**Background**

Cats that live partly outdoors need a dry place to sleep when nobody is in to open the door. We want a two-storey outdoor cat house for one or two cats, to stand on a porch or in a garden. It sells beside garden sheds and should look as if it belongs with them. We expect to make 2,000 a year, at a middle price, so cost matters but must not shorten its outdoor life.

**Goals**

- Two rooms, each at least 400 x 400 mm inside with 260 mm of headroom.
- Either room can be reached from the ground with no rise above 230 mm, for older cats.
- A cat can leave by a second way if another animal blocks the main entrance.
- Every passage lets a 150 mm ball through.
- The owner can change the bedding and take out the floors to wash them, without tools and with a hand force under 30 N. Whatever opens must stay open by itself, and must not blow open when shut.

**Constraints**

- Size in use, with everything that sticks out: at most 850 x 650 x 900 mm high.
- Mass: at most 15 kg.
- It ships flat. No packed part may exceed 900 x 650 mm, and the buyer assembles it with hand tools.
- Cats weigh up to 7 kg. One may stand at the edge of any outside surface that it can reach, without breaking or tipping the house. Either floor may carry 13 kg.
- It stands outdoors all year in rain, frost and dry summers. The body stays at least 60 mm above wet ground.
- Rain driven straight at the main entrance, 30° from the vertical, must not pass its threshold.

The maker is a joinery works for garden and pet goods. It saws, moulds, turns, routs, glues, upholsters and paints, and buys sheet-metal work, castings, plastic mouldings, cut sheet goods, textiles and hardware.

---

## From wet ground to roof in 900 mm

I design for 80 N from a cat and 150 N on a floor, a little above the brief's 7 kg and 13 kg.

The bottom rails start 74 mm up. The lower floor's top is at 104 mm and the upper one's at 427 mm. The roof starts at 724 mm over the low wall and rises 7° from there. Headroom is at least 299 mm in both rooms, except for 282 mm under the strip that holds the rear door's flap. The highest point is 810 mm.

## Choices that set the layout

| Question | Chosen | Rival, and why it loses |
|---|---|---|
| Way to the upper room | Upper doorway with two outside steps | A ground door leaves a 323 mm climb inside. A 226 x 196 mm step there takes a fifth of the lower floor |
| Walls | 9 mm boards in grooved frames | 6 mm plywood in the same frames weighs about the same and needs fewer pieces, but looks like a box, not a shed |
| Access for cleaning | Hinged roof | A hinged entrance wall would put the steps' load on its hinges and take a braced side out of the body |

The steps are at 199 and 391 mm, so the rises are 199, 192 and 36 mm. The lower room has its own door in the rear wall, 104 mm up, closed by a soft flap that bends either way. It is also the second way out. A 180 mm hatch joins the rooms, diagonally away from the entrance so that a cat does not step straight into it.

## Boards that swell inside a rigid frame

Spruce moves about 0.275% across the grain for each point of moisture. From 12% as made to 20% in winter, a 64 mm board grows 64 x 8 x 0.00275 = 1.4 mm. Glued tight, a wall would push its rails apart.

Each board therefore has its own joint. A tongue enters 6 mm into an 8 mm groove, above a 4 mm open seam. One skewed brad at each end fixes each board above the foot board, so growth does not add up. Dried to 7%, a board shrinks 0.9 mm and the tongue still holds 5 mm. The top board of each bay has 5 mm free in a deeper groove. Tongues point up, so water drains off them.

## Hanging steps on a wall that moves

The boards must not carry the steps. Three battens inside the entrance wall lap onto both rails, and the bracket screws pass through them and through 12 mm holes in the boards.

The worst load is 80 N on a tread's front corner, 176 mm out and just outside one bracket, which takes about 83 N. With the heel 76 mm down and screws 21 and 50 mm down, the upper screw pulls about 215 N. It sits 26 mm deep in end grain, where I expect about 300 N. That needs a test.

The awning reaches 158 mm out and shelters the sill from rain up to about 37° from the vertical. The same load on its front corner pulls about 290 N on one upper screw, 32 mm deep.

## A lid that stays up, and stays shut

The lid weighs about 3.5 kg. Lifted at its far edge, it needs roughly half its weight, about 16 N. It turns on two butt hinges under the eave.

At 86° it is just past upright, and a steel stay drops so that the notch at the end of its slot catches on a sleeve bolted to the rear wall. The owner lifts the stay out to close the lid. With the house held, a 30 N push at the lid's edge, 555 mm from the hinge, pulls the stay with 30 x 555 / 149 = 112 N. The stay's pivot screw sits in end grain, so that batten is ash.

At 18 m/s, 200 Pa over 0.33 m² lifts 67 N against 34 N of weight. About 16 N reaches the far edge, where a barrel bolt passes through a screw eye.

The felt is one sheet, folded under the eave and held by grooved trims on the other three edges.

## Legs held to porch or soil

Standing loose, the empty house could tip in a gust of about 13 m/s square on an end wall. Wind on the wall alone would need 15 m/s, but the roof's lift helps it. With the lid open, a push of 99 N x 0.26 m / 1.28 m = 20 N at its top edge could tip it over the low wall. So each leg carries a galvanised steel angle just above its cap, on the outside of the low and high walls. A screwdriver reaches it from above, and it stays within the roof's outline.

At the 18 m/s I took for the lid, wind on the wall tips with 30 x (18 / 15)² = 43 N·m, and lift on the roof adds 67 N x 0.25 m = 17 N·m. The weight holds 30 N·m, which is used up at 18 x √(30 / 60) = 13 m/s. The other 30 N·m falls on two angles 0.49 m from the tipping edge, 31 N each. A 30 N push on the open lid puts only 12 N on each. A cat's landing reaches 31 N each at (30 + 30) / 0.193 = 310 N on the tread's edge, nearly four times the 80 N I design for.

The box holds four 5 x 60 mm stainless screws with washers, and plugs for stone, which go 33 mm into a porch. For soil it holds four ground anchors, turned in before the house is set down and wired to the angles. Neither set is in the model yet. Each anchor has a 60 mm screw plate 300 mm deep, under about 8 litres of soil that weigh 110 N. Loose or wet soil may hold less, so that needs a trial. The instructions ask for anchoring before use: left loose, the house needs a sheltered place, and nobody may push its open lid.

## Floors that come out past the ledges

The floors lie loose on ledges, with 2 mm of play on each side. The upper one lifts out by its hatch. The lower one is 475 mm long and must pass upper ledges 455 mm apart, so it has to tilt.

In one piece it could not. Tilting by 30° draws its notches, 211 mm apart round the step battens, 28 mm closer together, and each has 4 mm of side room. So it is in halves. The plain rear half tilts out first, then the notched half slides back and follows.

## Materials and processes

| Pieces | Material | Process, and what it asks |
|---|---|---|
| Posts, stiles, rails, jambs, trims | Spruce, painted | Sawn, grooved and drilled in jigs; one groove width for boards and tenons |
| Wall boards, treads | Spruce, painted | Cut from moulded tongue-and-groove; special widths ripped or routed |
| Brackets | Spruce, painted | CNC routed, grain along the arm |
| Ledges, battens | Spruce; ash for the stay | Sawn and drilled from plain sections |
| Floors 9 mm, roof deck 12 mm, awning deck 6 mm | Plywood, painted | Routed or sawn; round inside corners |
| Roof and awning covers | 2 mm bitumen felt | Cut flat, glued, folded, stapled |
| Flap | 1 mm soft clear PVC | Die-cut |
| Roof stay | S235 steel, zinc plated | Laser-cut, one thickness |
| Foot caps | TPE | Injection moulded; draft, small undercuts |

Screws, brads, staples, hinges, barrel bolt, screw eye, the legs' angles, the ground anchors and the stay's bolt, nut, sleeve and washers are bought.

## Putting it together

The works builds four walls, two steps, the awning and the lid. Each wall's boards are stacked between its rails, the frame is closed, and the boards are nailed from inside.

The buyer screws steps and awning to the entrance wall, joins the low and high walls to the rear wall, lays in the floors, hinges the lid and bolts on the stay through the open side. The entrance wall closes the body. Caps, barrel bolt and the legs' angles follow. This takes 36 screws and one M5 bolt. Four more screws, or the ground anchors, then hold the house down.

## Check against the brief

| Target | Verdict |
|---|---|
| 850 x 650 x 900 mm | Met with the lid shut: 728 x 584 x 810 mm |
| 15 kg | Not shown yet: 7.6 kg spruce + 4.6 kg plywood + 1.5 kg felt and metal gives 13.7 kg, or about 14.7 kg with the ground anchors. The timber's weight can vary by more than the 0.3 kg left. Weigh the first one; if it is over, the roof deck must be thinner, with a shorter screw eye |
| Packed parts 900 x 650 mm, hand tools | Met: largest are 515 x 785 and 570 x 585 mm; screwdriver and two spanners. Anchoring also takes pliers in soil, or a drill on stone |
| Rooms 400 x 400 mm, headroom 260 mm | Met: 453 x 479 mm inside the battens; 282 mm at the lowest place |
| Rises under 230 mm | Met: 199 mm at most from the ground |
| Second way out; 150 mm ball | Met: rear door; hatch is narrowest at 180 mm |
| Body 60 mm up | Met on a porch or slabs: 74 mm. In soft soil the legs may sink more than the 14 mm to spare, so the instructions must ask for slabs there |
| Rain at 30° | To be tested: the awning shades the sill to about 37°, but water can run down the wall behind it |
| Opening under 30 N, stays open, stays shut | Met by sums: 16 N, stay, bolt |
| Floors out without tools | Met by geometry: tilted by 18°, the upper floor is 440 mm wide, and the stay's bolt leaves 449 mm; tilted by 30°, the lower halves are 416 mm long, and the ledges leave 455 mm. The heaviest piece weighs about 10 N |
| 13 kg on either floor | Lower floor met by sum: 150 N on half a floor gives about 6 MPa, against about 10 MPa for damp softwood plywood. Upper floor not shown: the strip beside its hatch is 35 mm wide and would reach 28 MPa alone. Work out what the rest carries, or move the hatch inward |
| 7 kg at outside edges | To be tested, for the end-grain screws |
| No tipping | To be tested: 80 N x 0.193 m = 15 N·m against 30 N·m from the house's weight. A hard landing could exceed that and load the anchors, whose hold in loose or wet soil needs a trial |
| Outdoor life | To be tested, for paint and joints through wet and dry seasons. The closed foot caps can hold water round the legs' end grain and need drain holes |
| Middle price | Not costed; to be worked out for 2,000 a year before release |

Weak spots that stay open:

- A 7° roof is shallow. It stays tight because the felt has no joint, but leaves and snow will lie on it, and the owner must be told to brush them off.
- The awning stops 1 mm from the wall without a flashing, so some water can drip behind it. A flashing must be added. Rain from the side can reach the doorway.
- The flap has 3 mm gaps and no seal. If rain driven at it wets the floor in a trial, it needs a lip.
- Inside, the hatch is a 323 mm drop. An old cat should use the outside ways, but with the entrance blocked this drop is its only way out of the upper room. The client must say whether that will do or a step is needed below.

design.py (build123d, millimetres) builds the pieces and their assembly, and ends with product, the parts list, where each made piece names the folder of its shop programs. Its other words: bodies: what moves as one, the first standing still; joins: how the copies of a body hold; joints: a tree, each at 0 in the pose drawn; after: joints that move first; holds_by: the pair that keeps a setting, or hand, or load; stops: copies that meet at the end of a range; loops: pins that close a linkage; order: each copy with the way it comes from, and how far; show: about six seconds of the product at work; along: threaded on before the wire is fixed; limbs: a latch, tab or flap that bends as part of its piece; carries: the load of its use; yearly: how many are made in a year; spec: the ratings, loads, sizes and flows of such a product. Part 1 of 2:

FILE: design.py
"""Two-storey outdoor cat house: four framed slat walls, two steps, an awning and a hinged felt roof."""
from math import cos, radians, sin, tan

from build123d import *


# Frame. Heights are those of each rail's underside.
timber = "spruce"
width, depth, eave_z, slope = 500, 515, 724, 7
frame_w, frame_t, ease = 30, 18, 1.5
bottom_z, middle_z, head_z, hinge_rail_z = 74, 397, 631, 687
top_rail_z = 751  # leaves an air gap under the roof
lintel_z = 379  # rear wall's middle rail
groove_d, fit, end_play = 8, 0.6, 0.5  # slats and stub tenons share one groove, with room for paint
head_d, swell = 10, 5  # a deeper groove takes the top of each bay, and leaves the slats room to swell or shrink
gable_screw_y = 1  # above the sloping rail's centre line, under the eave
door_w = 182
escape_w = 200  # escape door in the rear wall
corner_screw_z = (178, 676)

# Slats. A foot slat is ripped to start a bay and stands in the rail, and the top slat takes what is left.
# Every slat above the foot is skew-nailed to the frame from inside, one brad at each end, and swells into its own joint.
slat_t, cover, seam = 9, 64, 4
tongue_t, tongue_in, slat_room = 3, 6, 2  # the groove is slat_room deeper than the tongue goes in
slat_brad_at, slat_brad_skew = (10, 12, 1), 25  # its head from the slat's end, above the lower edge and under the face
lower_foot, upper_foot, long_foot, door_foot = 60, 42, 29, 46

# Steps
step_z, step_w, tread_cover, tread_gap, nose_rise = (391, 199), 226, 66, 2, 21
step_arm, step_drop, step_heel, step_tip, step_r = 159, 76, 25, 7, 160
bracket_screw_at = (42, 118)
bracket_t, batten_w, batten_l = 15, 22, 175
wall_gap, tread_brad_at = 1, (15, 52, 82, 110, 143, 165)  # the boards are glued and nailed down onto the battens
backing_t, step_screw_drop = 15, (21, 50)  # battens inside the wall, lapped onto both rails, take the step screws
step_hole_d = 12  # lets the slats move past the step screws

# Roof
roof_w, roof_l, eave, felt_t, deck_t = 570, 585, 33, 2, 12
trim_w, trim_h, trim_groove, trim_screw_pitch = 18, 26, 10, 250
felt_return, staple_pitch = 10, 110
roof_batten, roof_batten_l, roof_batten_at, batten_screw_pitch, back_screw_pitch = 18, 420, (170, 480), 175, 200
hinge_x, hinge_l, hinge_leaf = 142, 50, 19
hinge_t, knuckle_r, pin_d, hinge_play, hinge_hole_at, hinge_hole_pitch = 1.5, 3, 3, 0.2, 11.5, 17

# Roof stay. At roof_open, just past upright, its slot ends in a ramp: the roof's weight draws the stay down onto its sleeve,
# and the notch catches. To shut the roof, the stay is lifted out of the notch.
roof_open, stay_w, stay_t, stay_slot, stay_eye, stay_bolt_drop = 86, 16, 3.04, 7.5, 6.5, 13.5
notch_ramp, notch_h, notch_ease = 4, 7, 1
bolt_d, bolt_l, bolt_hole, bolt_head, nut_flats, nut_h = 5, 40, 5.5, 3.5, 8, 6.2  # ISO 4017 and ISO 10511 M5
bolt_washer, stay_sleeve, stay_spacer = (5.3, 15, 1.2), (5.3, 7, 4), (5.3, 15, 6)  # bore, outside, length
pivot_washer, pivot_spacer = (4.3, 9, 0.8), (4.3, 6, 4)

# A barrel bolt on the high wall shoots through a screw eye in the deck, and keeps the roof shut in wind.
latch_z, latch_h, latch_d, latch_throw, barrel_r, knob_neck = 777, 8, 5, 12, 4, 3
case_l, case_w, case_t, case_hole_x, case_hole_y = 50, 18, 1.5, 18, -9.5
eye_x, eye_r, eye_wire, eye_l, eye_thread = 30, 5, 3, 21, 12

# Awning. Its height is that of the deck's underside at the wall.
awning_z, awning_w, awning_l, awning_slope, awning_t = 642, 248, 158, 5, 6
awning_trim_w, awning_trim_h, awning_groove = 18, 18, 10
awning_arm, awning_drop, awning_heel, awning_tip, awning_r = 146, 56, 25, 9, 250
awning_screw_drop, awning_deck_screw_at, awning_gap, brad_pitch, awning_staple_pitch = (10, 42), (40, 90), 1, 55, 80

# Inside
floor_t, floor_play = 9, 2
floor_notch_w, floor_notch_r = 38, 6.5  # round the backing battens
hatch_d, hatch_at, finger_d, finger_at = 180, (105, 110), 25, (0, 170)
strip_w, strip_t, ledge_screw_pitch = 15, 12, 170  # ledges, tread battens and flap strip
flap_t, flap_gap, flap_screw_pitch = 1, 3, 70

# Foot caps
cap_h, cap_wall, cap_round = 22, 2, 2
cap_floor, cap_grip, cap_draft = 2, 0.2, 1
barb_at, barb_h, barb_grip = (9, 18), 2, 0.6  # two rings that bite on the leg

# Steel angles on the legs' outer edges, above the caps. They are screwed to a porch or wired to ground anchors.
anchor_w, anchor_out, anchor_up, anchor_t = 15, 30, 40, 2
anchor_z, anchor_hole, anchor_hole_at, anchor_screw_at = cap_h + 2, 6.5, 20, (14, 32)

# Countersunk wood screws (diameter, length), and their holes
frame_screw, corner_screw, trim_screw = (3.5, 45), (3.5, 35), (3, 25)
long_screw, small_screw, hinge_screw = (3.5, 50), (3, 16), (3, 10)
pivot_screw = (4.2, 32)  # pan head
pilot_d, clear_d = {3: 2, 3.5: 2.5, 4.2: 3.2}, {3: 3.5, 3.5: 4}

# Sizes that follow
groove_w, lap = slat_t + fit, groove_d - end_play
half, core = frame_w / 2, (frame_w - groove_d) / 2  # a member's centre, and the middle of the wood behind its groove
middle_core = (frame_w + head_d - groove_d) / 2  # above a middle rail's underside, half way between its grooves
side_span, wall_span = depth - 2 * frame_w, width - 2 * (frame_t + frame_w)
wall_slat_l, long_slat_l = wall_span + 2 * lap, side_span + 2 * lap
door_slat_l, escape_slat_l = (long_slat_l - w - frame_w for w in (door_w, escape_w))
lower_z, upper_z, rear_z = (z + frame_w - groove_d for z in (bottom_z, middle_z, lintel_z))  # where the slats start
gable_z = upper_z + door_foot + 3 * cover
rise, run = tan(radians(slope)), cos(radians(slope))
floor_w, floor_l = width - 2 * (frame_t + floor_play), depth - 2 * (frame_t + floor_play)
ledge_y = half - floor_t - strip_w / 2  # from the rail's centre line
bracket_x = (step_w - bracket_t) / 2
batten_x = (step_w - batten_w) / 2 - bracket_t
step_slat_z = lower_z + long_foot + 3 * cover
step_screw_z = [step_z[0] - slat_t - drop for drop in step_screw_drop]
slat_face = (frame_t - slat_t) / 2
backing_l, backing_z = middle_z + frame_w - bottom_z, (middle_z + bottom_z + frame_w) / 2
backing_pitch, backing_y = 2 * bracket_x, side_span / 4 - bracket_x  # the step screws stand backing_y off a batten's centre line
lap_l, lap_t, lap_screw_pitch = frame_w + end_play, backing_t - slat_face, backing_pitch - backing_y
lap_screw_x = middle_z + middle_core - backing_z
floor_notch_d = lap_t  # leaves the same play to a batten as to the rail
awning_x = awning_w / 2 - awning_trim_w - bracket_t / 2
awning_y = frame_w + door_w / 2
awning_screw_z = [awning_z - drop for drop in awning_screw_drop]
trim_web, awning_web = trim_w - trim_groove, awning_trim_w - awning_groove
deck_w, awning_deck_w = roof_w - 2 * trim_web, awning_w - 2 * awning_web
nose = 2 * felt_t  # the felt's outside radius at an eave
pin_u = -knuckle_r * (1 + sin(radians(slope))) / run  # the hinge pin, up the slope from the low wall
flap_w, flap_l = escape_w - 2 * flap_gap, lintel_z + half - bottom_z - frame_w - flap_gap
hinge_holes = [x + n * hinge_hole_pitch for x in (-hinge_x, hinge_x) for n in (-1, 0, 1)]
stay_x = width - frame_t - stay_spacer[2] - stay_sleeve[2] / 2
stay_batten_x = stay_x - pivot_spacer[2] / 2 - pivot_washer[2] - (roof_batten_l + width) / 2  # from the roof's centre line
roof_batten_xy = list(zip((stay_batten_x, 0), roof_batten_at))  # the upper one is centred, clear of the stay's tail
X, Y, Z, through = Vector(1, 0, 0), Vector(0, 1, 0), Vector(0, 0, 1), 2000
CUT, ON_BASE = Mode.SUBTRACT, (Align.CENTER, Align.CENTER, Align.MIN)


def three(pitch):
    return (-pitch, 0, pitch)


def top_slat_w(start, rail_z):
    return rail_z + head_d - swell - start


def rail_groove_d(edge):
    return groove_d if edge > 0 else head_d


def facing(point, normal):
    return Location(Plane(point, z_dir=normal))


# Features
def stock(start, end, w=frame_w, t=frame_t, r=ease):
    """Planed timber along x."""
    with BuildPart() as p:
        with BuildSketch(Plane.YZ.offset(start)):
            RectangleRounded(w, t, r) if r else Rectangle(w, t)
        extrude(amount=end - start)
    return p.part


def screw_holes(screw, normal, points):
    with Locations(*[facing(point, normal) for point in points]):
        CounterSinkHole(clear_d[screw[0]] / 2, screw[0], counter_sink_angle=90)


def pilots(screw, passes, normal, points):
    """Pilot holes for a screw that first passes through so much of other pieces; ten diameters deep at most."""
    d = pilot_d[screw[0]]
    with Locations(*[facing(point, normal) for point in points]):
        Hole(d / 2, min(screw[1] - passes + 0.5, 10 * d))


def groove(y, w=groove_w, d=groove_d):
    with Locations((0, y)):
        Box(through, 2 * d, w, mode=CUT)


def stopped_groove(side, start, end, d=groove_d):
    """Routed into the edge at side = +1 or -1; its round ends lie beyond start and end."""
    with BuildPart() as p:
        with BuildSketch(Plane(((start + end) / 2, side * half, 0), x_dir=X, z_dir=Y)):
            SlotCenterToCenter(end - start, groove_w)
        extrude(amount=d, both=True)
    return p.part


# Posts, stiles and jambs: x is the height above the ground
def post_top(side):
    return eave_z + rise * (half if side < 0 else depth - half)


def gable_screw_z(side):
    return post_top(side) - side * rise * half - half / run + gable_screw_y


def post_grooves(side, door=None):
    """The groove stops at a doorway, and runs out below the bottom rail."""
    marks = [bottom_z, *(door or ()), post_top(side) + frame_w]
    return list(zip(marks[::2], marks[1::2]))


entrance_gap, escape_gap = (upper_z, head_z + frame_w - groove_d), (lower_z, lintel_z + groove_d)


def post(side, outside, rail_screws, door=None):
    """Grooved at side (-1 short, +1 long); outside is the z of its weather face."""
    with BuildPart() as p:
        add(stock(cap_floor, post_top(side) + frame_w))
        split(bisect_by=Plane((post_top(side), 0, 0), z_dir=(1, rise, 0)), keep=Keep.BOTTOM)
        for start, end in post_grooves(side, door):
            add(stopped_groove(side, start, end), mode=CUT)
        screw_holes(frame_screw, -side * Y, [(z, -side * half, 0) for z in (bottom_z + core, *rail_screws, gable_screw_z(side))])
        screw_holes(corner_screw, outside * Z, [(z, side * (frame_t / 2 - half), outside * frame_t / 2) for z in corner_screw_z])
        pilots(small_screw, anchor_t, -side * Y, [(anchor_z + z, -side * half, 0) for z in anchor_screw_at])
    return p.part


def make_entrance_short_post():
    with BuildPart() as p:
        add(post(-1, -1, [middle_z + middle_core, head_z + core], entrance_gap))
        screw_holes(long_screw, Z, [(z, half - awning_y + awning_x, frame_t / 2) for z in awning_screw_z])
    return p.part


def make_entrance_long_post():
    return post(1, -1, [middle_z + middle_core])


def make_rear_short_post():
    return post(-1, 1, [lintel_z + middle_core], escape_gap)


def make_rear_long_post():
    return post(1, 1, [lintel_z + middle_core])


def stile_screw_z(top_rail, top):
    return bottom_z + core, middle_z + middle_core, (top_rail + groove_d + top) / 2


low_top, high_top = (hinge_rail_z, eave_z), (top_rail_z, top_rail_z + frame_w)


def stile(top_rail, top):
    with BuildPart() as p:
        add(stock(bottom_z, top))
        groove(-half)
        screw_holes(frame_screw, Y, [(z, half, 0) for z in stile_screw_z(top_rail, top)])
        pilots(corner_screw, frame_t, Y, [(z, half, 0) for z in corner_screw_z])
    return p.part


def make_low_stile():
    return stile(*low_top)


def make_high_stile():
    return stile(*high_top)


def make_entrance_jamb():
    top = head_z + frame_w
    with BuildPart() as p:
        add(stock(middle_z + frame_w, top))
        groove(-half)
        with Locations((top, 0)):
            Box(2 * groove_d, through, groove_w, mode=CUT)  # the gable board passes over it
        pilots(frame_screw, frame_w - head_d, -X, [(middle_z + frame_w, half - core, 0)])
        screw_holes(frame_screw, -Y, [(head_z + core, groove_d - half, 0)])
        screw_holes(long_screw, Z, [(z, half + door_w / 2 - awning_x, frame_t / 2) for z in awning_screw_z])
    return p.part


def make_escape_jamb():
    with BuildPart() as p:
        add(stock(bottom_z + frame_w, lintel_z))
        groove(-half)
        pilots(frame_screw, frame_w, -X, [(bottom_z + frame_w, half - core, 0)])
        pilots(frame_screw, 2 * core, X, [(lintel_z, half - core, 0)])
    return p.part


# Rails: y is up
def shoulders(span, skew=0):
    return [Rot(0, 0, -skew) * Pos(s * span / 2, s * span / 2 * tan(radians(skew))) * Rot(0, 0, 90 - 90 * s) for s in (-1, 1)]


def rail(span, edges, screw_y, w=frame_w, skew=0):
    """Screwed stub tenons at both ends, and a groove in each of the edges (+1 upper, -1 lower)."""
    with BuildPart() as p:
        add(stock(-span, span, w))
        with Locations(*shoulders(span, skew)):
            with Locations((lap + span / 2, 0)):
                Box(span, through, through, mode=CUT)
            with Locations((lap, 0, frame_t / 2), (lap, 0, -frame_t / 2)):
                Box(2 * lap, through, frame_t - slat_t, mode=CUT)
        for edge in edges:
            groove(edge * w / 2, d=rail_groove_d(edge))
        for s, end in zip((-1, 1), shoulders(span, skew)):
            pilots(frame_screw, frame_w - lap, end.x_axis.direction, [(end * Pos(lap, s * screw_y)).position])
    return p.part


def door_groove(opening):
    return opening + 2 * core - side_span / 2, side_span / 2 + frame_w


def door_rail(opening, side, grooved):
    """Its edge at side bounds a doorway: the groove stops at the jamb, and the tenon is haunched."""
    with BuildPart() as p:
        add(rail(side_span, [-side] if grooved else [], (middle_core if grooved else core) - half))
        add(stopped_groove(side, *door_groove(opening), rail_groove_d(side)), mode=CUT)
        with Locations((-side_span / 2 - lap, side * half)):
            Box(2 * lap, 2 * groove_d, frame_t, mode=CUT)
        screw_holes(frame_screw, -side * Y, [(opening + core - side_span / 2, -side * (half - grooved * rail_groove_d(-side)), 0)])
    return p.part


def lap_pilots(y):
    pilots(trim_screw, lap_t, Z, [(x, y, frame_t / 2) for x in three(lap_screw_pitch)])


def make_entrance_rail():
    with BuildPart() as p:
        add(rail(side_span, [1], core - half))
        lap_pilots(half - middle_core)
    return p.part


def make_entrance_sill():
    with BuildPart() as p:
        add(door_rail(door_w, 1, True))
        lap_pilots(middle_core - half)
    return p.part


def make_escape_sill():
    return door_rail(escape_w, 1, False)


def make_escape_lintel():
    with BuildPart() as p:
        add(door_rail(escape_w, -1, True))
        pilots(trim_screw, strip_t + flap_t, -Z, [((escape_w - side_span) / 2 + x, 0, -frame_t / 2) for x in three(flap_screw_pitch)])
    return p.part


def make_door_head():
    with BuildPart() as p:
        add(stock(0, door_w))
        groove(half)
        pilots(frame_screw, frame_w, -X, [(0, core - half, 0)])
        pilots(frame_screw, 2 * core, X, [(door_w, core - half, 0)])
    return p.part


def make_gable_rail():
    return rail(side_span, [-1], gable_screw_y, skew=slope)


def make_stay_rail():
    with BuildPart() as p:
        add(make_gable_rail())
        with Locations((0, half - stay_bolt_drop)):
            Hole(bolt_hole / 2)
    return p.part


def ledge_rail(edges, screw_y):
    with BuildPart() as p:
        add(rail(wall_span, edges, screw_y))
        pilots(trim_screw, strip_t, -Z, [(x, 0, -frame_t / 2) for x in three(ledge_screw_pitch)])
    return p.part


def make_bottom_rail():
    return ledge_rail([1], core - half)


def make_middle_rail():
    return ledge_rail([1, -1], middle_core - half)


def make_top_rail():
    with BuildPart() as p:
        add(rail(wall_span, [-1], half - core))
        pilots(small_screw, case_t, Z, [(s * case_hole_x, latch_z + case_hole_y - top_rail_z - half, frame_t / 2) for s in (-1, 1)])
    return p.part


def make_hinge_rail():
    w = eave_z - hinge_rail_z
    with BuildPart() as p:
        add(rail(wall_span, [-1], half - core, w))
        y = w / 2 + pin_u - hinge_hole_at
        pilots(small_screw, hinge_t, Z, [(x, y, frame_t / 2) for x in hinge_holes])
    return p.part


# Slats and tread boards: the lower edge is at y = 0, and the next board starts at y = w
def slat(length, w=cover, grooved=True, tongued=True, gap=seam, room=slat_room):
    with BuildPart() as p:
        with BuildSketch(Plane.YZ):
            Rectangle(w - gap * tongued, slat_t, align=(Align.MIN, Align.CENTER))
            if tongued:
                Rectangle(w + tongue_in, tongue_t, align=(Align.MIN, Align.CENTER))
        extrude(amount=length / 2, both=True)
        if grooved:
            groove(0, tongue_t + fit, tongue_in + room)
    return p.part


def make_wall_slat():
    return slat(wall_slat_l)


def make_lower_foot_slat():
    return slat(wall_slat_l, lower_foot, grooved=False)


def make_lower_top_slat():
    return slat(wall_slat_l, top_slat_w(lower_z + lower_foot + 3 * cover, middle_z), tongued=False)


def make_upper_foot_slat():
    return slat(wall_slat_l, upper_foot, grooved=False)


def make_upper_top_slat():
    return slat(wall_slat_l, top_slat_w(upper_z + upper_foot + 3 * cover, hinge_rail_z), tongued=False)


def make_long_slat():
    return slat(long_slat_l)


def make_long_foot_slat():
    return slat(long_slat_l, long_foot, grooved=False)


def make_long_top_slat():
    return slat(long_slat_l, top_slat_w(step_slat_z + cover, middle_z), tongued=False)


def make_step_slat():
    with BuildPart() as p:
        add(slat(long_slat_l))
        with Locations(*[(s * bracket_x - side_span / 4, z - step_slat_z) for s in (-1, 1) for z in step_screw_z]):
            Hole(step_hole_d / 2)
    return p.part


def make_door_slat():
    return slat(door_slat_l)


def make_door_foot_slat():
    return slat(door_slat_l, door_foot, grooved=False)


def make_escape_slat():
    return slat(escape_slat_l)


def make_escape_top_slat():
    return slat(escape_slat_l, top_slat_w(lower_z + 4 * cover, lintel_z), tongued=False)


def make_gable_board():
    w, x = eave_z + rise * depth / 2 - (frame_w - head_d + swell) / run - gable_z, long_slat_l / 2
    with BuildPart() as p:
        with BuildSketch():
            Polygon((-x, 0), (x, 0), (x, w + rise * x), (-x, w - rise * x), align=None)
        extrude(amount=slat_t / 2, both=True)
        groove(0, tongue_t + fit, tongue_in + slat_room)
    return p.part


def make_inner_tread():
    return slat(step_w, tread_cover, grooved=False, gap=tread_gap)


def make_middle_tread():
    return slat(step_w, tread_cover, gap=tread_gap, room=tread_gap)


def make_nose_tread():
    w, x = tread_cover - tread_gap, step_w / 2
    with BuildPart() as p:
        with BuildSketch():
            with BuildLine():
                Polyline((-x, w - nose_rise), (-x, 0), (x, 0), (x, w - nose_rise))
                ThreePointArc((x, w - nose_rise), (0, w), (-x, w - nose_rise))
            make_face()
        extrude(amount=slat_t / 2, both=True)
        groove(0, tongue_t + fit, tongue_in + tread_gap)
    return p.part


# Brackets and battens: x runs out from the wall in a bracket or tread batten
def bracket(arm, drop, heel, tip, radius, fall=0):
    end = -arm * tan(radians(fall))
    with BuildPart() as p:
        with BuildSketch():
            with BuildLine():
                Polyline((heel, -drop), (0, -drop), (0, 0), (arm, end), (arm, end - tip))
                RadiusArc((heel, -drop), (arm, end - tip), radius)
            make_face()
        extrude(amount=bracket_t / 2, both=True)
    return p.part


def make_step_bracket():
    with BuildPart() as p:
        add(bracket(step_arm, step_drop, step_heel, step_tip, step_r))
        pilots(long_screw, backing_t + slat_t, -X, [(0, -drop, 0) for drop in step_screw_drop])
        for s in (-1, 1):  # countersunk on both faces, so it serves either side
            screw_holes(corner_screw, s * Z, [(x, -strip_t / 2, s * bracket_t / 2) for x in bracket_screw_at])
    return p.part


def make_awning_bracket():
    top = Rot(0, 0, -awning_slope)
    with BuildPart() as p:
        add(bracket(awning_arm, awning_drop, awning_heel, awning_tip, awning_r, awning_slope))
        pilots(long_screw, frame_t, -X, [(0, -drop, 0) for drop in awning_screw_drop])
        pilots(small_screw, awning_t, top.y_axis.direction, [(top * Pos(x, 0)).position for x in awning_deck_screw_at])
    return p.part


def make_tread_batten():
    with BuildPart() as p:
        add(stock(0, batten_l, batten_w, strip_t, 0))
        with Locations(*[facing((x, 0, 0), Y) for x in bracket_screw_at]):
            Hole(pilot_d[corner_screw[0]] / 2)
    return p.part


def backing_batten(step_sides, lap_y):
    """Bears on the slats and laps onto both rails. It backs the upper step at side +1, the lower at -1."""
    with BuildPart() as p:
        add(stock(-backing_l / 2, backing_l / 2, frame_w, backing_t, 0))
        with Locations(*[(s * backing_l / 2, 0, -backing_t / 2) for s in (-1, 1)]):
            Box(2 * lap_l, frame_w, 2 * slat_face, mode=CUT)
        screw_holes(long_screw, Z, [(s * (z - backing_z), s * backing_y, backing_t / 2) for s in step_sides for z in step_screw_z])
        screw_holes(trim_screw, Z, [(s * lap_screw_x, lap_y, backing_t / 2) for s in (-1, 1)])
    return p.part


def make_backing_batten():
    return backing_batten([1], -backing_y)

def make_middle_batten():
    return backing_batten([1, -1], 0)


def strip(length, pitch, y=0):
    with BuildPart() as p:
        add(stock(-length / 2, length / 2, strip_w, strip_t, 0))
        screw_holes(trim_screw, Z, [(x, y, strip_t / 2) for x in three(pitch)])
    return p.part


def make_ledge():
    return strip(floor_w, ledge_screw_pitch, -ledge_y)


def make_flap_strip():
    return strip(flap_w, flap_screw_pitch)


def make_flap():
    with BuildPart() as p:
        with BuildSketch():
            with Locations((0, (strip_w / 2 - flap_l) / 2)):
                RectangleRounded(flap_w, flap_l + strip_w / 2, flap_gap)
            with GridLocations(flap_screw_pitch, 0, 3, 1):
                Circle(clear_d[trim_screw[0]] / 2, mode=CUT)
        extrude(amount=flap_t)
    return p.part


# Floors. Each is lifted by its hole, which lies off centre, and so tilts clear of the stay or the upper ledges.
def floor(w, hole_d, hole_at, notched):
    with BuildPart() as p:
        with BuildSketch():
            Rectangle(w, floor_l)
            with Locations(hole_at):
                Circle(hole_d / 2, mode=CUT)
            if notched:
                with Locations(*[(-w / 2, y) for y in three(backing_pitch)]):
                    RectangleRounded(2 * floor_notch_d, floor_notch_w, floor_notch_r, mode=CUT)
        extrude(amount=floor_t / 2, both=True)
    return p.part


def make_upper_floor():
    return floor(floor_w, hatch_d, hatch_at, True)


def make_lower_floor():
    """The rear half, which comes out first."""
    return floor(floor_w / 2, finger_d, finger_at, False)

def make_notched_floor():
    return floor(floor_w / 2, finger_d, finger_at, True)


# Roof and awning: y runs up the slope from the eave, and z = 0 is the deck's underside
def felt(w, length, t):
    """Covers the deck and wraps under its eave."""
    with BuildPart() as p:
        with BuildSketch(Plane.YZ):
            with Locations((length, t / 2)):
                RectangleRounded(2 * length, t + 2 * felt_t, nose)
                RectangleRounded(2 * (length - felt_t), t, felt_t, mode=CUT)
            with Locations((felt_return, t), (length, 2 * t)):
                Rectangle(through, through, align=(Align.MIN, Align.MAX), mode=CUT)
        extrude(amount=w / 2, both=True)
    return p.part


def make_roof_felt():
    return felt(deck_w, roof_l - trim_web, deck_t)


def make_awning_felt():
    return felt(awning_deck_w, awning_l, awning_t)


def make_roof_deck():
    back = roof_l - trim_web
    with BuildPart() as p:
        with Locations((0, nose)):
            Box(deck_w, back - nose, deck_t, align=(Align.CENTER, Align.MIN, Align.MIN))
        for s in (-1, 1):
            pilots(trim_screw, trim_web, s * X, [(s * deck_w / 2, roof_l / 2 + y, deck_t / 2) for y in three(trim_screw_pitch)])
        pilots(trim_screw, trim_web, Y, [(x, back, deck_t / 2) for x in three(back_screw_pitch)])
        screw_holes(trim_screw, Z, [(x + dx, eave + y, deck_t) for x, y in roof_batten_xy for dx in three(batten_screw_pitch)])
        pilots(hinge_screw, hinge_t, -Z, [(x, eave + pin_u - hinge_hole_at, 0) for x in hinge_holes])
        pilots((eye_wire, eye_l), -eye_at.Z, -Z, [(eye_at.X, eye_at.Y, 0)])
    return p.part


def make_awning_deck():
    with BuildPart() as p:
        with Locations((0, nose)):
            Box(awning_deck_w, awning_l - nose, awning_t, align=(Align.CENTER, Align.MIN, Align.MIN))
        screw_holes(small_screw, Z, [(s * awning_x, awning_l + awning_gap - y, awning_t) for s in (-1, 1) for y in awning_deck_screw_at])
    return p.part


def roof_trim(length, mitres, pitch):
    """A channel over the edge of deck and felt."""
    with BuildPart() as p:
        add(stock(-length / 2, length / 2, trim_w, trim_h))
        for s in mitres:
            split(bisect_by=Plane((s * length / 2, -trim_w / 2, 0), z_dir=(s, 1, 0)), keep=Keep.BOTTOM)
        groove(trim_w / 2, deck_t + 2 * felt_t, trim_groove)
        screw_holes(trim_screw, -Y, [(x, -trim_w / 2, 0) for x in three(pitch)])
    return p.part


def make_side_trim():
    return roof_trim(roof_l, [1], trim_screw_pitch)


def make_back_trim():
    return roof_trim(roof_w, [-1, 1], back_screw_pitch)


def make_awning_trim():
    with BuildPart() as p:
        add(stock(-awning_l / 2, awning_l / 2, awning_trim_w, awning_trim_h))
        groove(awning_trim_w / 2, awning_t + 2 * felt_t, awning_groove)
    return p.part


def make_roof_batten():
    with BuildPart() as p:
        add(stock(-roof_batten_l / 2, roof_batten_l / 2, roof_batten, roof_batten, 0))
        pilots(trim_screw, deck_t, Z, [(x, 0, roof_batten / 2) for x in three(batten_screw_pitch)])
    return p.part


def make_stay_batten():
    with BuildPart() as p:
        add(make_roof_batten())
        pilots(pivot_screw, pivot_spacer[2] + 2 * pivot_washer[2], X, [(roof_batten_l / 2, 0, 0)])
    return p.part


def stay_track(start, w):
    """A straight run of width w, which ends in the ramp and the notch."""
    with BuildSketch() as s:
        Polygon((slot_end, 0), (slot_end + notch_ramp, notch_h), (slot_end, notch_h), align=None)
        offset(amount=w / 2)
        SlotCenterPoint(((start + slot_end) / 2, 0), (slot_end, 0), w)
        fillet(s.vertices().sort_by_distance((slot_end - w / 2, w / 2, 0))[0], notch_ease)
    return s.sketch


def make_roof_stay():
    with BuildPart() as p:
        with BuildSketch():
            add(stay_track(0, stay_w))
            add(stay_track(slot_start, stay_slot), mode=CUT)
            Circle(stay_eye / 2, mode=CUT)
        extrude(amount=stay_t / 2, both=True)
    return p.part


def make_foot_cap():
    with BuildPart() as p:
        with BuildSketch(Plane.XY.offset(cap_h)):
            RectangleRounded(frame_t + 2 * cap_wall, frame_w + 2 * cap_wall, ease + cap_wall)
        extrude(amount=-cap_h, taper=cap_draft)
        fillet(p.edges().group_by(Axis.Z)[0], cap_round)
        with BuildSketch(Plane.XY.offset(cap_floor)):
            RectangleRounded(frame_t - 2 * cap_grip, frame_w - 2 * cap_grip, ease)  # stretches over the leg
        extrude(amount=cap_h, mode=CUT)
        for z in barb_at:
            with BuildSketch(Plane.XY.offset(z)):
                RectangleRounded(frame_t, frame_w, ease)
            extrude(amount=barb_h)
            with BuildSketch(Plane.XY.offset(z)):
                RectangleRounded(frame_t - 2 * barb_grip, frame_w - 2 * barb_grip, ease + cap_grip - barb_grip)
            with BuildSketch(Plane.XY.offset(z + barb_h)):
                RectangleRounded(frame_t - 2 * cap_grip, frame_w - 2 * cap_grip, ease)
            loft(mode=CUT)
    return p.part


# Bought parts
def make_screw(d, length):
    with BuildPart() as p:
        with BuildSketch(Plane.XZ):
            Polygon((0, 0), (0, -length), (d / 2, 1.2 * d - length), (d / 2, -d / 2), (d, 0), align=None)
        revolve(axis=Axis.Z)
        with PolarLocations(0, 2, angular_range=180):
            Box(d, d / 4, d, mode=CUT)
    return p.part


def make_pivot_screw():
    d, length = pivot_screw
    with BuildPart() as p:
        with BuildSketch(Plane.XZ):
            Polygon((0, 3.5), (0, -length), (d / 2, d - length), (d / 2, 0), (4, 0), (4, 2), (2.6, 3.5), align=None)
        revolve(axis=Axis.Z)
    return p.part


def make_ring(bore, outside, length):
    with BuildPart() as p:
        Cylinder(outside / 2, length, align=ON_BASE)
        Hole(bore / 2)
    return p.part


def hexagon(h):
    with BuildPart() as p:
        with BuildSketch():
            RegularPolygon(nut_flats / 2, 6, major_radius=False)
        extrude(amount=h)
    return p.part


def make_stay_bolt():
    with BuildPart() as p:
        add(hexagon(bolt_head))
        Cylinder(bolt_d / 2, bolt_l, align=(Align.CENTER, Align.CENTER, Align.MAX))
    return p.part


def make_stay_nut():
    with BuildPart() as p:
        add(hexagon(nut_h))
        Hole(bolt_d / 2)
    return p.part


def make_bolt_case():
    with BuildPart() as p:
        with Locations((0, barrel_r)):
            Box(case_l, case_w, case_t, align=(Align.CENTER, Align.MAX, Align.MIN))
        Box(case_l, barrel_r, latch_h, align=ON_BASE)
        with Locations((0, 0, latch_h)):
            Cylinder(barrel_r, case_l, rotation=(0, 90, 0))
            Cylinder(latch_d / 2 + 0.1, case_l, rotation=(0, 90, 0), mode=CUT)
        with BuildSketch(Plane.XY.offset(latch_h)):
            SlotOverall(latch_throw + knob_neck, knob_neck + 0.2)
        extrude(amount=barrel_r, mode=CUT)
        screw_holes(small_screw, Z, [(s * case_hole_x, case_hole_y, case_t) for s in (-1, 1)])
    return p.part


def make_roof_bolt():
    with BuildPart() as p:
        Cylinder(latch_d / 2, case_l + latch_throw, rotation=(0, 90, 0))
        Cylinder(knob_neck / 2, 2 * barrel_r, align=ON_BASE)
        with Locations((0, 0, 2 * barrel_r)):
            Sphere(knob_neck)
    return p.part


def make_screw_eye():
    with BuildPart() as p:
        with BuildSketch(Plane.XZ):
            Polygon((0, eye_r), (eye_wire / 2, eye_r + eye_wire / 2), (eye_wire / 2, eye_l - eye_wire), (0, eye_l), align=None)
        revolve(axis=Axis.Z)
        Torus(eye_r, eye_wire / 2, rotation=(0, 90, 0))
    return p.part


def make_anchor_angle():
    """y runs out from the leg."""
    with BuildPart() as p:
        Box(anchor_w, anchor_out, anchor_t, align=(Align.CENTER, Align.MIN, Align.MIN))
        Box(anchor_w, anchor_t, anchor_up, align=(Align.CENTER, Align.MIN, Align.MIN))
        with Locations((0, anchor_hole_at, 0)):
            Hole(anchor_hole / 2)
        screw_holes(small_screw, Y, [(0, anchor_t, z) for z in anchor_screw_at])
    return p.part


def make_brad():
    with BuildPart() as p:
        with BuildSketch(Plane.XZ):
            Polygon((0, 0), (0, -20), (0.6, -18), (0.6, -1), (1, -1), (1, 0), align=None)
        revolve(axis=Axis.Z)
    return p.part


def make_staple():
    with BuildPart() as p:
        Box(10, 1.2, 0.5, align=ON_BASE)
        with GridLocations(9.5, 0, 2, 1):
            Box(0.5, 1.2, 6, align=(Align.CENTER, Align.CENTER, Align.MAX))
    return p.part


def hinge_half(knuckles, pin):
    pitch = hinge_l / 5
    with BuildPart() as p:
        with Locations((0, hinge_leaf, -knuckle_r)):
            Box(hinge_l, hinge_leaf - knuckle_r - hinge_play, hinge_t, align=(Align.CENTER, Align.MAX, Align.MIN))
        with GridLocations(2 * pitch, 0, knuckles, 1):
            Cylinder(knuckle_r, pitch - hinge_play, rotation=(0, 90, 0))
            with Locations((0, 0, -knuckle_r)):
                Box(pitch - hinge_play, hinge_leaf, hinge_t, align=(Align.CENTER, Align.MIN, Align.MIN))
        Cylinder(pin_d / 2 + (0 if pin else 0.05), hinge_l - hinge_play, rotation=(0, 90, 0), mode=Mode.ADD if pin else CUT)
        screw_holes(hinge_screw, Z, [(x, hinge_hole_at, hinge_t - knuckle_r) for x in three(hinge_hole_pitch)])
    return p.part


def make_wall_leaf():
    return hinge_half(3, True)


def make_roof_leaf():
    return hinge_half(2, False)


# Places. In a wall x runs along it and y is up.
entrance, rear = (Plane.YZ.offset(x).location for x in (frame_t / 2, width - frame_t / 2))
low = Pos(width / 2, frame_t / 2) * Rot(90, 0, 0)
high = Pos(width / 2, depth - frame_t / 2) * Rot(0, 0, 180) * Rot(90, 0, 0)
upright, flip, over = Rot(0, 0, 90), Rot(0, 180, 0), Rot(180, 0, 0)
steps = [Pos(slat_face, (depth + s * side_span / 2) / 2, z) * upright for s, z in zip((-1, 1), step_z)]
step_brackets = [step * Pos(0, 0, -slat_t) * Plane.YZ.offset(s * bracket_x).location for step in steps for s in (-1, 1)]
tread_battens = [step * Pos(s * batten_x, 0, -slat_t - strip_t / 2) * upright for step in steps for s in (-1, 1)]
treads = [[step * Pos(0, wall_gap + n * tread_cover, -slat_t / 2) for step in steps] for n in range(3)]
backing = entrance * Pos(depth / 2, backing_z, (slat_t + backing_t) / 2)
ledges = [wall * Pos(0, z + half + ledge_y, -(frame_t + strip_t) / 2) * flip for wall in (low, high) for z in (bottom_z, middle_z)]
gable = Pos(depth / 2, eave_z + rise * depth / 2 - half / run) * Rot(0, 0, slope)
flap = rear * Pos(frame_w + escape_w / 2, lintel_z + half, -frame_t / 2) * flip
roof = Pos(width / 2, 0, eave_z) * Rot(slope, 0, 0) * Pos(0, -eave)
side_trims = [roof * Pos(s * (roof_w - trim_w) / 2, roof_l / 2, deck_t / 2) * upright * Rot(90 - 90 * s, 0, 0) for s in (-1, 1)]
back_trim = roof * Pos(0, roof_l - trim_w / 2, deck_t / 2) * over
pins = [roof * Pos(x, eave + pin_u, -knuckle_r) for x in (-hinge_x, hinge_x)]
wall_leaves, roof_leaves = [pin * Rot(-slope - 90, 0, 0) * flip for pin in pins], [pin * over for pin in pins]
roof_battens = [roof * Pos(x, eave + y, -roof_batten / 2) for x, y in roof_batten_xy]
stay_pivot = roof_battens[0] * facing((roof_batten_l / 2, 0, 0), X)
stay_bolt = rear * gable * Pos(0, half - stay_bolt_drop, -frame_t / 2) * flip  # on the rail's inner face, pointing in
eye, bolt = (Vector(stay_x, at.position.Y, at.position.Z) for at in (stay_pivot, stay_bolt))
stay = Plane(eye, x_dir=bolt - eye, z_dir=X).location
eye_open = pins[0].position + (eye - pins[0].position).rotate(Axis.X, roof_open)
slot_start, slot_end = round((bolt - eye).length - bolt_d), round((bolt - eye_open).length - (stay_slot - stay_sleeve[1]) / 2, 1)
stay_face = stay_spacer[2] + stay_sleeve[2]  # from the rail to the washer that keeps the stay on
latch = high * Pos(0, latch_z, frame_t / 2)
eye_at = (roof.inverse() * latch * Pos(eye_x, 0, latch_h)).position
awning_root = Pos(0, awning_y, awning_z) * Rot(0, 0, -90)
awning = awning_root * Rot(awning_slope, 0, 0) * Pos(0, -awning_l - awning_gap)
awning_trims = [awning * Pos(s * (awning_w - awning_trim_w) / 2, awning_l / 2, awning_t / 2) * Rot(0, 0, 90 * s) for s in (1, -1)]
under_eave = Pos(0, (nose + felt_return) / 2, -felt_t) * over
anchors = [Pos(x, y, anchor_z) * Rot(0, 0, turn) for y, turn in ((0, 180), (depth, 0)) for x in (frame_t / 2, width - frame_t / 2)]


def stack(wall, x, z, count):
    return [wall * Pos(x, z + n * cover) for n in range(count)]


def slat_brads(slats, length):
    """Left and right in each slat, from its face at -z into the floor of the frame's groove."""
    x, y, z = slat_brad_at
    return [at * Pos(s * (length / 2 - x), y, z - slat_t / 2) * Rot(0, -s * (90 + slat_brad_skew), 0) for at in slats for s in (-1, 1)]


def screws(size, places):
    screw = make_screw(*size)
    return [place * screw for place in places]


if __name__ == "__main__":
    mid, walls = depth / 2, (low, high)
    door_x, escape_x = (depth - frame_w + lap - length / 2 for length in (door_slat_l, escape_slat_l))
    wall_slat, long_slat, step_slat, brad = make_wall_slat(), make_long_slat(), make_step_slat(), make_brad()
    lower_floor_z, upper_floor_z = (z + frame_w - floor_t / 2 for z in (bottom_z, middle_z))
    assembly = Compound(children=[
        entrance * Pos(half, 0) * upright * make_entrance_short_post(),  # Entrance short post-1
        entrance * Pos(depth - half, 0) * upright * make_entrance_long_post(),  # Entrance long post-1
        entrance * Pos(mid, bottom_z + half) * make_entrance_rail(),  # Entrance rail-1
        entrance * Pos(mid, middle_z + half) * make_entrance_sill(),  # Entrance sill-1
        entrance * Pos(frame_w + door_w + half, 0) * upright * make_entrance_jamb(),  # Entrance jamb-1
        entrance * Pos(frame_w, head_z + half) * make_door_head(),  # Door head-1
        entrance * gable * make_gable_rail(),  # Gable rail-1
        entrance * Pos(mid, lower_z) * make_long_foot_slat(),  # Long foot slat-1
        entrance * Pos(mid, step_slat_z) * step_slat,  # Step slat-1
        entrance * Pos(mid, lower_z + long_foot) * flip * step_slat,  # Step slat-2
        *[at * long_slat for at in stack(entrance, mid, lower_z + long_foot + cover, 2) + stack(rear, mid, rear_z, 4)],  # Long slat
        entrance * Pos(mid, step_slat_z + cover) * make_long_top_slat(),  # Long top slat-1
        entrance * Pos(door_x, upper_z) * make_door_foot_slat(),  # Door foot slat-1
        *[at * make_door_slat() for at in stack(entrance, door_x, upper_z + door_foot, 3)],  # Door slat
        *[wall * Pos(mid, gable_z) * make_gable_board() for wall in (entrance, rear)],  # Gable board
        rear * Pos(half, 0) * upright * make_rear_short_post(),  # Rear short post-1
        rear * Pos(depth - half, 0) * upright * make_rear_long_post(),  # Rear long post-1
        rear * Pos(mid, bottom_z + half) * make_escape_sill(),  # Escape sill-1
        rear * Pos(mid, lintel_z + half) * make_escape_lintel(),  # Escape lintel-1
        rear * Pos(frame_w + escape_w + half, 0) * upright * make_escape_jamb(),  # Escape jamb-1
        rear * gable * make_stay_rail(),  # Stay rail-1
        *[at * make_escape_slat() for at in stack(rear, escape_x, lower_z, 4)],  # Escape slat
        rear * Pos(escape_x, lower_z + 4 * cover) * make_escape_top_slat(),  # Escape top slat-1
        flap * make_flap(),  # Flap-1
        flap * Pos(0, 0, flap_t + strip_t / 2) * make_flap_strip(),  # Flap strip-1
        stay * make_roof_stay(),  # Roof stay-1
        *[stay_pivot * Pos(0, 0, z) * make_ring(*pivot_washer) for z in (0, pivot_washer[2] + pivot_spacer[2])],  # Pivot washer
        stay_pivot * Pos(0, 0, pivot_washer[2]) * make_ring(*pivot_spacer),  # Pivot spacer-1
        stay_pivot * Pos(0, 0, 2 * pivot_washer[2] + pivot_spacer[2]) * make_pivot_screw(),  # Pivot screw-1
        stay_bolt * make_ring(*stay_spacer),  # Stay spacer-1
        stay_bolt * Pos(0, 0, stay_spacer[2]) * make_ring(*stay_sleeve),  # Stay sleeve-1
        *[stay_bolt * Pos(0, 0, z) * make_ring(*bolt_washer) for z in (stay_face, -frame_t - bolt_washer[2])],  # Stay washer
        stay_bolt * Pos(0, 0, stay_face + bolt_washer[2]) * make_stay_bolt(),  # Stay bolt-1
        stay_bolt * Pos(0, 0, -frame_t - bolt_washer[2]) * flip * make_stay_nut(),  # Stay nut-1
        latch * make_bolt_case(),  # Bolt case-1
        latch * Pos(latch_throw / 2, 0, latch_h) * make_roof_bolt(),  # Roof bolt-1
        roof * Pos(eye_at) * make_screw_eye(),  # Screw eye-1
        *[low * Rot(0, a, 0) * Pos(-wall_span / 2 - half, 0) * upright * make_low_stile() for a in (0, 180)],  # Low stile
        *[high * Rot(0, a, 0) * Pos(-wall_span / 2 - half, 0) * upright * make_high_stile() for a in (180, 0)],  # High stile
        *[wall * Pos(0, bottom_z + half) * make_bottom_rail() for wall in walls],  # Bottom rail
        *[wall * Pos(0, middle_z + half) * make_middle_rail() for wall in walls],  # Middle rail
        low * Pos(0, (hinge_rail_z + eave_z) / 2) * make_hinge_rail(),  # Hinge rail-1
        high * Pos(0, top_rail_z + half) * make_top_rail(),  # Top rail-1
        *[wall * Pos(0, lower_z) * make_lower_foot_slat() for wall in walls],  # Lower foot slat
        *[wall * Pos(0, upper_z) * make_upper_foot_slat() for wall in walls],  # Upper foot slat
        *[at * wall_slat for wall, n in zip(walls, (3, 4)) for at in stack(wall, 0, lower_z + lower_foot, 3) + stack(wall, 0, upper_z + upper_foot, n)],  # Wall slat
        *[wall * Pos(0, lower_z + lower_foot + 3 * cover) * make_lower_top_slat() for wall in walls],  # Lower top slat
        *[wall * Pos(0, upper_z + upper_foot + n * cover) * make_upper_top_slat() for wall, n in zip(walls, (3, 4))],  # Upper top slat
        *[at * brad for at in slat_brads(stack(entrance * flip, -mid, lower_z + long_foot, 5) + [entrance * Pos(mid, gable_z) * flip], long_slat_l)
          + slat_brads(stack(entrance * flip, -door_x, upper_z + door_foot, 3), door_slat_l)
          + slat_brads(stack(rear, escape_x, lower_z + cover, 4), escape_slat_l) + slat_brads(stack(rear, mid, rear_z + cover, 4), long_slat_l)],  # Post brad
        *[at * brad for wall, n in zip(walls, (4, 5))
          for at in slat_brads(stack(wall, 0, lower_z + lower_foot, 4) + stack(wall, 0, upper_z + upper_foot, n), wall_slat_l)],  # Stile brad
        *[at * make_ledge() for at in ledges],  # Ledge
        Pos(width / 2 + floor_w / 4, mid, lower_floor_z) * make_lower_floor(),  # Lower floor-1
        Pos(width / 2 - floor_w / 4, mid, lower_floor_z) * make_notched_floor(),  # Notched floor-1
        Pos(width / 2, mid, upper_floor_z) * make_upper_floor(),  # Upper floor-1
        *[at * make_inner_tread() for at in treads[0]],  # Inner tread
        *[at * make_middle_tread() for at in treads[1]],  # Middle tread
        *[at * make_nose_tread() for at in treads[2]],  # Nose tread
        *[at * Pos(x, 0, strip_t / 2 + slat_t) * brad for at in tread_battens for x in tread_brad_at],  # Tread brad
        *[at * make_tread_batten() for at in tread_battens],  # Tread batten

        *[at * make_step_bracket() for at in step_brackets],  # Step bracket
        *[backing * Rot(0, 0, turn) * Pos(-backing_pitch, 0) * upright * make_backing_batten() for turn in (0, 180)],  # Backing batten
        backing * upright * make_middle_batten(),  # Middle batten-1
        *[awning_root * Rot(0, 0, 180) * Plane.YZ.offset(s * awning_x).location * make_awning_bracket() for s in (-1, 1)],  # Awning bracket
        awning * make_awning_deck(),  # Awning deck-1
        awning * make_awning_felt(),  # Awning felt-1
        *[at * make_awning_trim() for at in awning_trims],  # Awning trim
        *[at * facing((x, -awning_trim_w / 2, 0), -Y) * brad for at in awning_trims for x in three(brad_pitch)],  # Brad
        *[awning * Pos(x, 0) * under_eave * make_staple() for x in three(awning_staple_pitch)],  # Awning staple
        *[roof * Pos(n * staple_pitch, 0) * under_eave * make_staple() for n in range(-2, 3)],  # Roof staple
        roof * make_roof_deck(),  # Roof deck-1
        roof * make_roof_felt(),  # Roof felt-1
        *[at * make_side_trim() for at in side_trims],  # Side trim
        back_trim * make_back_trim(),  # Back trim-1
        roof_battens[0] * make_stay_batten(),  # Stay batten-1
        roof_battens[1] * make_roof_batten(),  # Roof batten-1
        *[at * make_wall_leaf() for at in wall_leaves],  # Wall leaf
        *[at * make_roof_leaf() for at in roof_leaves],  # Roof leaf
        *[Pos(x, y) * make_foot_cap() for x in (frame_t / 2, width - frame_t / 2) for y in (half, depth - half)],  # Foot cap
        *[at * make_anchor_angle() for at in anchors],  # Anchor angle
        *screws(frame_screw, [wall * facing((x, z, 0), n) for wall, rail_z in ((entrance, middle_z), (rear, lintel_z))
                              for x, n in ((0, -X), (depth, X)) for z in (bottom_z + core, rail_z + middle_core, gable_screw_z(n.X))]),  # Frame screw
        *screws(frame_screw, [facing((x, y, z), n) for y, top in ((frame_t / 2, low_top), (depth - frame_t / 2, high_top))
                              for x, n in ((frame_t, -X), (width - frame_t, X)) for z in stile_screw_z(*top)]),  # Stile screw

        *screws(frame_screw, [entrance * facing((0, head_z + core, 0), -X), entrance * facing((frame_w + door_w + 2 * core, head_z + core, 0), X)]),  # Head screw
        *screws(frame_screw, [entrance * facing((frame_w + door_w + core, middle_z + head_d, 0), -Y),
                              *[rear * facing((frame_w + escape_w + core, z, 0), n) for z, n in ((bottom_z, -Y), (rear_z, Y))]]),  # Jamb screw
        *screws(corner_screw, [facing((x, y, z), n) for x, n in ((0, -X), (width, X)) for y in (frame_t / 2, depth - frame_t / 2) for z in corner_screw_z]),  # Corner screw
        *screws(long_screw, [at * facing((-slat_t - backing_t, -drop, 0), -X) for at in step_brackets for drop in step_screw_drop]),  # Step screw
        *screws(trim_screw, [backing * Pos(x, s * lap_screw_x, backing_t / 2) for x in three(lap_screw_pitch) for s in (-1, 1)]),  # Lap screw
        *screws(corner_screw, [at * facing((x, -strip_t / 2, s * bracket_t / 2), s * Z) for at, s in zip(step_brackets, (-1, 1) * 2) for x in bracket_screw_at]),  # Bracket screw
        *screws(long_screw, [facing((frame_t, awning_y + s * awning_x, z), X) for s in (-1, 1) for z in awning_screw_z]),  # Awning screw
        *screws(small_screw, [awning * Pos(s * awning_x, awning_l + awning_gap - y, awning_t) for s in (-1, 1) for y in awning_deck_screw_at]),  # Awning deck screw
        *screws(trim_screw, [at * Pos(x, -ledge_y, strip_t / 2) for at in ledges for x in three(ledge_screw_pitch)]),  # Ledge screw
        *screws(trim_screw, [flap * Pos(x, 0, flap_t + strip_t) for x in three(flap_screw_pitch)]),  # Flap screw
        *screws(trim_screw, [at * Pos(x, 0, roof_batten / 2 + deck_t) for at in roof_battens for x in three(batten_screw_pitch)]),  # Batten screw
        *screws(trim_screw, [at * facing((x, -trim_w / 2, 0), -Y) for at, pitch in zip([*side_trims, back_trim], (trim_screw_pitch, trim_screw_pitch, back_screw_pitch))
                             for x in three(pitch)]),  # Trim screw
        *screws(small_screw, [at * Pos(x, hinge_hole_at, hinge_t - knuckle_r) for at in wall_leaves for x in three(hinge_hole_pitch)]),  # Wall leaf screw
        *screws(hinge_screw, [at * Pos(x, hinge_hole_at, hinge_t - knuckle_r) for at in roof_leaves for x in three(hinge_hole_pitch)]),  # Roof leaf screw
        *screws(small_screw, [latch * Pos(s * case_hole_x, case_hole_y, case_t) for s in (-1, 1)]),  # Case screw
        *screws(small_screw, [at * facing((0, anchor_t, z), Y) for at in anchors for z in anchor_screw_at]),  # Anchor screw
    ])


def copies(name, first, last=None):
    """Copies first to last of a piece, or all from 1 if one number is given."""
    return [f"{name}-{n}" for n in (range(first, last + 1) if last else range(1, first + 1))]


def put(names, way, travel=60):
    return {"put": [names] if isinstance(names, str) else names, "from": way, "travel": travel}


def each(names, way, travel):
    return [put(name, way, travel) for name in names]


def group(name, first, *more):
    return {"group": name, "steps": [{"put": [first]}, *more]}


def made(names, material, finish, **more):
    return {name: {"folder": name.lower().replace(" ", "_"), "material": material, "finish": finish, **more} for name in names.split(", ")}


def bought(names, size, finish="zinc steel"):
    return {name: {"bought": "WOOD {}x{}".format(*size), "finish": finish} for name in names.split(", ")}


def skew_nail(wall, brads):
    return [put(brads[n::2], at.z_axis.direction, 30) for n, at in enumerate(slat_brads([wall], 0))]


def wall_bays(n, slats):
    return [[f"Bottom rail-{n}", f"Lower foot slat-{n}", *slats[:3], f"Lower top slat-{n}"],
            [f"Middle rail-{n}", f"Upper foot slat-{n}", *slats[3:], f"Upper top slat-{n}"]]


def slat_wall(name, n, stile_name, top, bays, nailing):
    stack_up = [*bays[0], *bays[1], top]
    inward = Y if n == 1 else -Y
    return group(f"{name} wall", f"{stile_name}-1", *each(stack_up, X, 450), put(f"{stile_name}-2", X),
                 put(copies("Stile screw", 6 * n - 5, 6 * n - 3), -X), put(copies("Stile screw", 6 * n - 2, 6 * n), X), *nailing,
                 put(copies("Ledge", 2 * n - 1, 2 * n), inward), put(copies("Ledge screw", 6 * n - 5, 6 * n), inward))


def step_group(name, n):
    near, far = 2 * n - 1, 2 * n
    return group(name, f"Inner tread-{n}", *each([f"Middle tread-{n}", f"Nose tread-{n}"], -X, 30),
                 put(copies("Tread batten", near, far), -Z), put(copies("Tread brad", 12 * n - 11, 12 * n), Z),
                 put(copies("Step bracket", near, far), -Z, 100),
                 put(copies("Bracket screw", 4 * n - 3, 4 * n - 2), -Y), put(copies("Bracket screw", 4 * n - 1, 4 * n), Y))


# Each bay from its rail upward. The foot slat stands loose in the frame's grooves, under the nailed slats.
low_bays, high_bays = wall_bays(1, copies("Wall slat", 6)), wall_bays(2, copies("Wall slat", 7, 13))
step_bay = ["Entrance rail-1", "Long foot slat-1", "Step slat-2", *copies("Long slat", 2), "Step slat-1", "Long top slat-1"]
door_bay = ["Entrance sill-1", "Door foot slat-1", *copies("Door slat", 3), "Gable board-1"]
escape_bay = ["Escape sill-1", *copies("Escape slat", 4), "Escape top slat-1"]
rear_bay = ["Escape lintel-1", *copies("Long slat", 3, 6), "Gable board-2"]
white, grey = "#e6e7e6 paint", "#7a6f65 paint"
roof_up, roof_back, awning_up = roof.z_axis.direction, roof.y_axis.direction, awning.z_axis.direction
plated = {"material": "steel DC01", "finish": "zinc steel"}
hinge, barrel_bolt, staple, nail = ({"bought": name, **plated} for name in ("butt hinge 50 x 38", "barrel bolt 50", "staple 10 x 6", "brad nail 1.2 x 20"))
product = {
    "name": "Two-storey outdoor cat house",
    "yearly": 2000,
    "pieces": {
        **made("Entrance short post, Entrance long post, Rear short post, Rear long post, Low stile, High stile, Entrance jamb, Escape jamb, "
               "Entrance rail, Entrance sill, Escape sill, Escape lintel, Door head, Gable rail, Stay rail, Bottom rail, Middle rail, Top rail, "
               "Hinge rail, Side trim, Back trim, Awning trim, Awning bracket, Flap strip", timber, white),
        **made("Wall slat, Lower foot slat, Lower top slat, Upper foot slat, Upper top slat, Long slat, Long foot slat, Long top slat, "
               "Step slat, Door slat, Door foot slat, Escape slat, Escape top slat, Gable board, Inner tread, Middle tread, Nose tread, "
               "Tread batten, Step bracket, Backing batten, Middle batten, Ledge, Roof batten", timber, grey),
        **made("Stay batten", "ash", grey),
        **made("Roof stay", "mild steel S235", "zinc steel"),
        **made("Upper floor, Lower floor, Notched floor, Roof deck, Awning deck", "plywood", grey),
        **made("Roof felt, Awning felt", "felt", "black felt"),  # mineral-faced bitumen felt
        **made("Flap", "PVC", "clear", flexible=True),  # soft curtain grade
        **made("Foot cap", "TPE", "black plastic"),
        **bought("Frame screw, Stile screw, Head screw, Jamb screw", frame_screw),
        **bought("Step screw, Awning screw", long_screw),
        **bought("Corner screw", corner_screw),
        **bought("Bracket screw", corner_screw, "brass"),
        **bought("Ledge screw, Lap screw, Flap screw, Batten screw, Trim screw", trim_screw),
        **bought("Awning deck screw, Wall leaf screw, Case screw, Anchor screw", small_screw),
        **bought("Roof leaf screw", hinge_screw),
        **{name: {"bought": size} for name, size in (
            ("Stay bolt", f"ISO4017 M{bolt_d}x{bolt_l}"), ("Stay nut", f"ISO10511 M{bolt_d}"),
            ("Pivot washer", "ISO7089 M4"), ("Pivot screw", "TAPPING {}x{}".format(*pivot_screw)))},
        **{name: {"bought": "{} {} x {} x {}".format(kind, *size), **plated} for name, kind, size in (
            ("Pivot spacer", "spacer sleeve", pivot_spacer), ("Stay sleeve", "spacer sleeve", stay_sleeve),
            ("Stay spacer", "spacer ring", stay_spacer), ("Stay washer", "large washer", bolt_washer))},
        "Screw eye": {"bought": "screw eye 3 x 12, bore 7", **plated,
                      "threads": [{"male": True, "d": eye_wire, "pitch": -1.35, "from": [0, 0, eye_l - eye_thread], "to": [0, 0, eye_l]}]},
        "Anchor angle": {"bought": "galvanised angle 40 x 30 x 15", **plated},
        "Brad": nail, "Post brad": nail, "Stile brad": nail, "Tread brad": {**nail, "finish": grey}, "Awning staple": staple, "Roof staple": staple,
        "Wall leaf": hinge, "Roof leaf": hinge, "Bolt case": barrel_bolt, "Roof bolt": barrel_bolt},
    "bodies": {
        "house": ["Entrance short post-1"],
        "roof": ["Roof deck-1", "Roof felt-1", "Back trim-1", *copies("Side trim", 2), "Stay batten-1", "Roof batten-1", *copies("Roof leaf", 2),
                 *copies("Trim screw", 9), *copies("Batten screw", 6), *copies("Roof leaf screw", 6), *copies("Roof staple", 5),
                 "Pivot screw-1", "Pivot spacer-1", *copies("Pivot washer", 2), "Screw eye-1"],
        "stay": ["Roof stay-1"],
        "latch": ["Roof bolt-1"]},
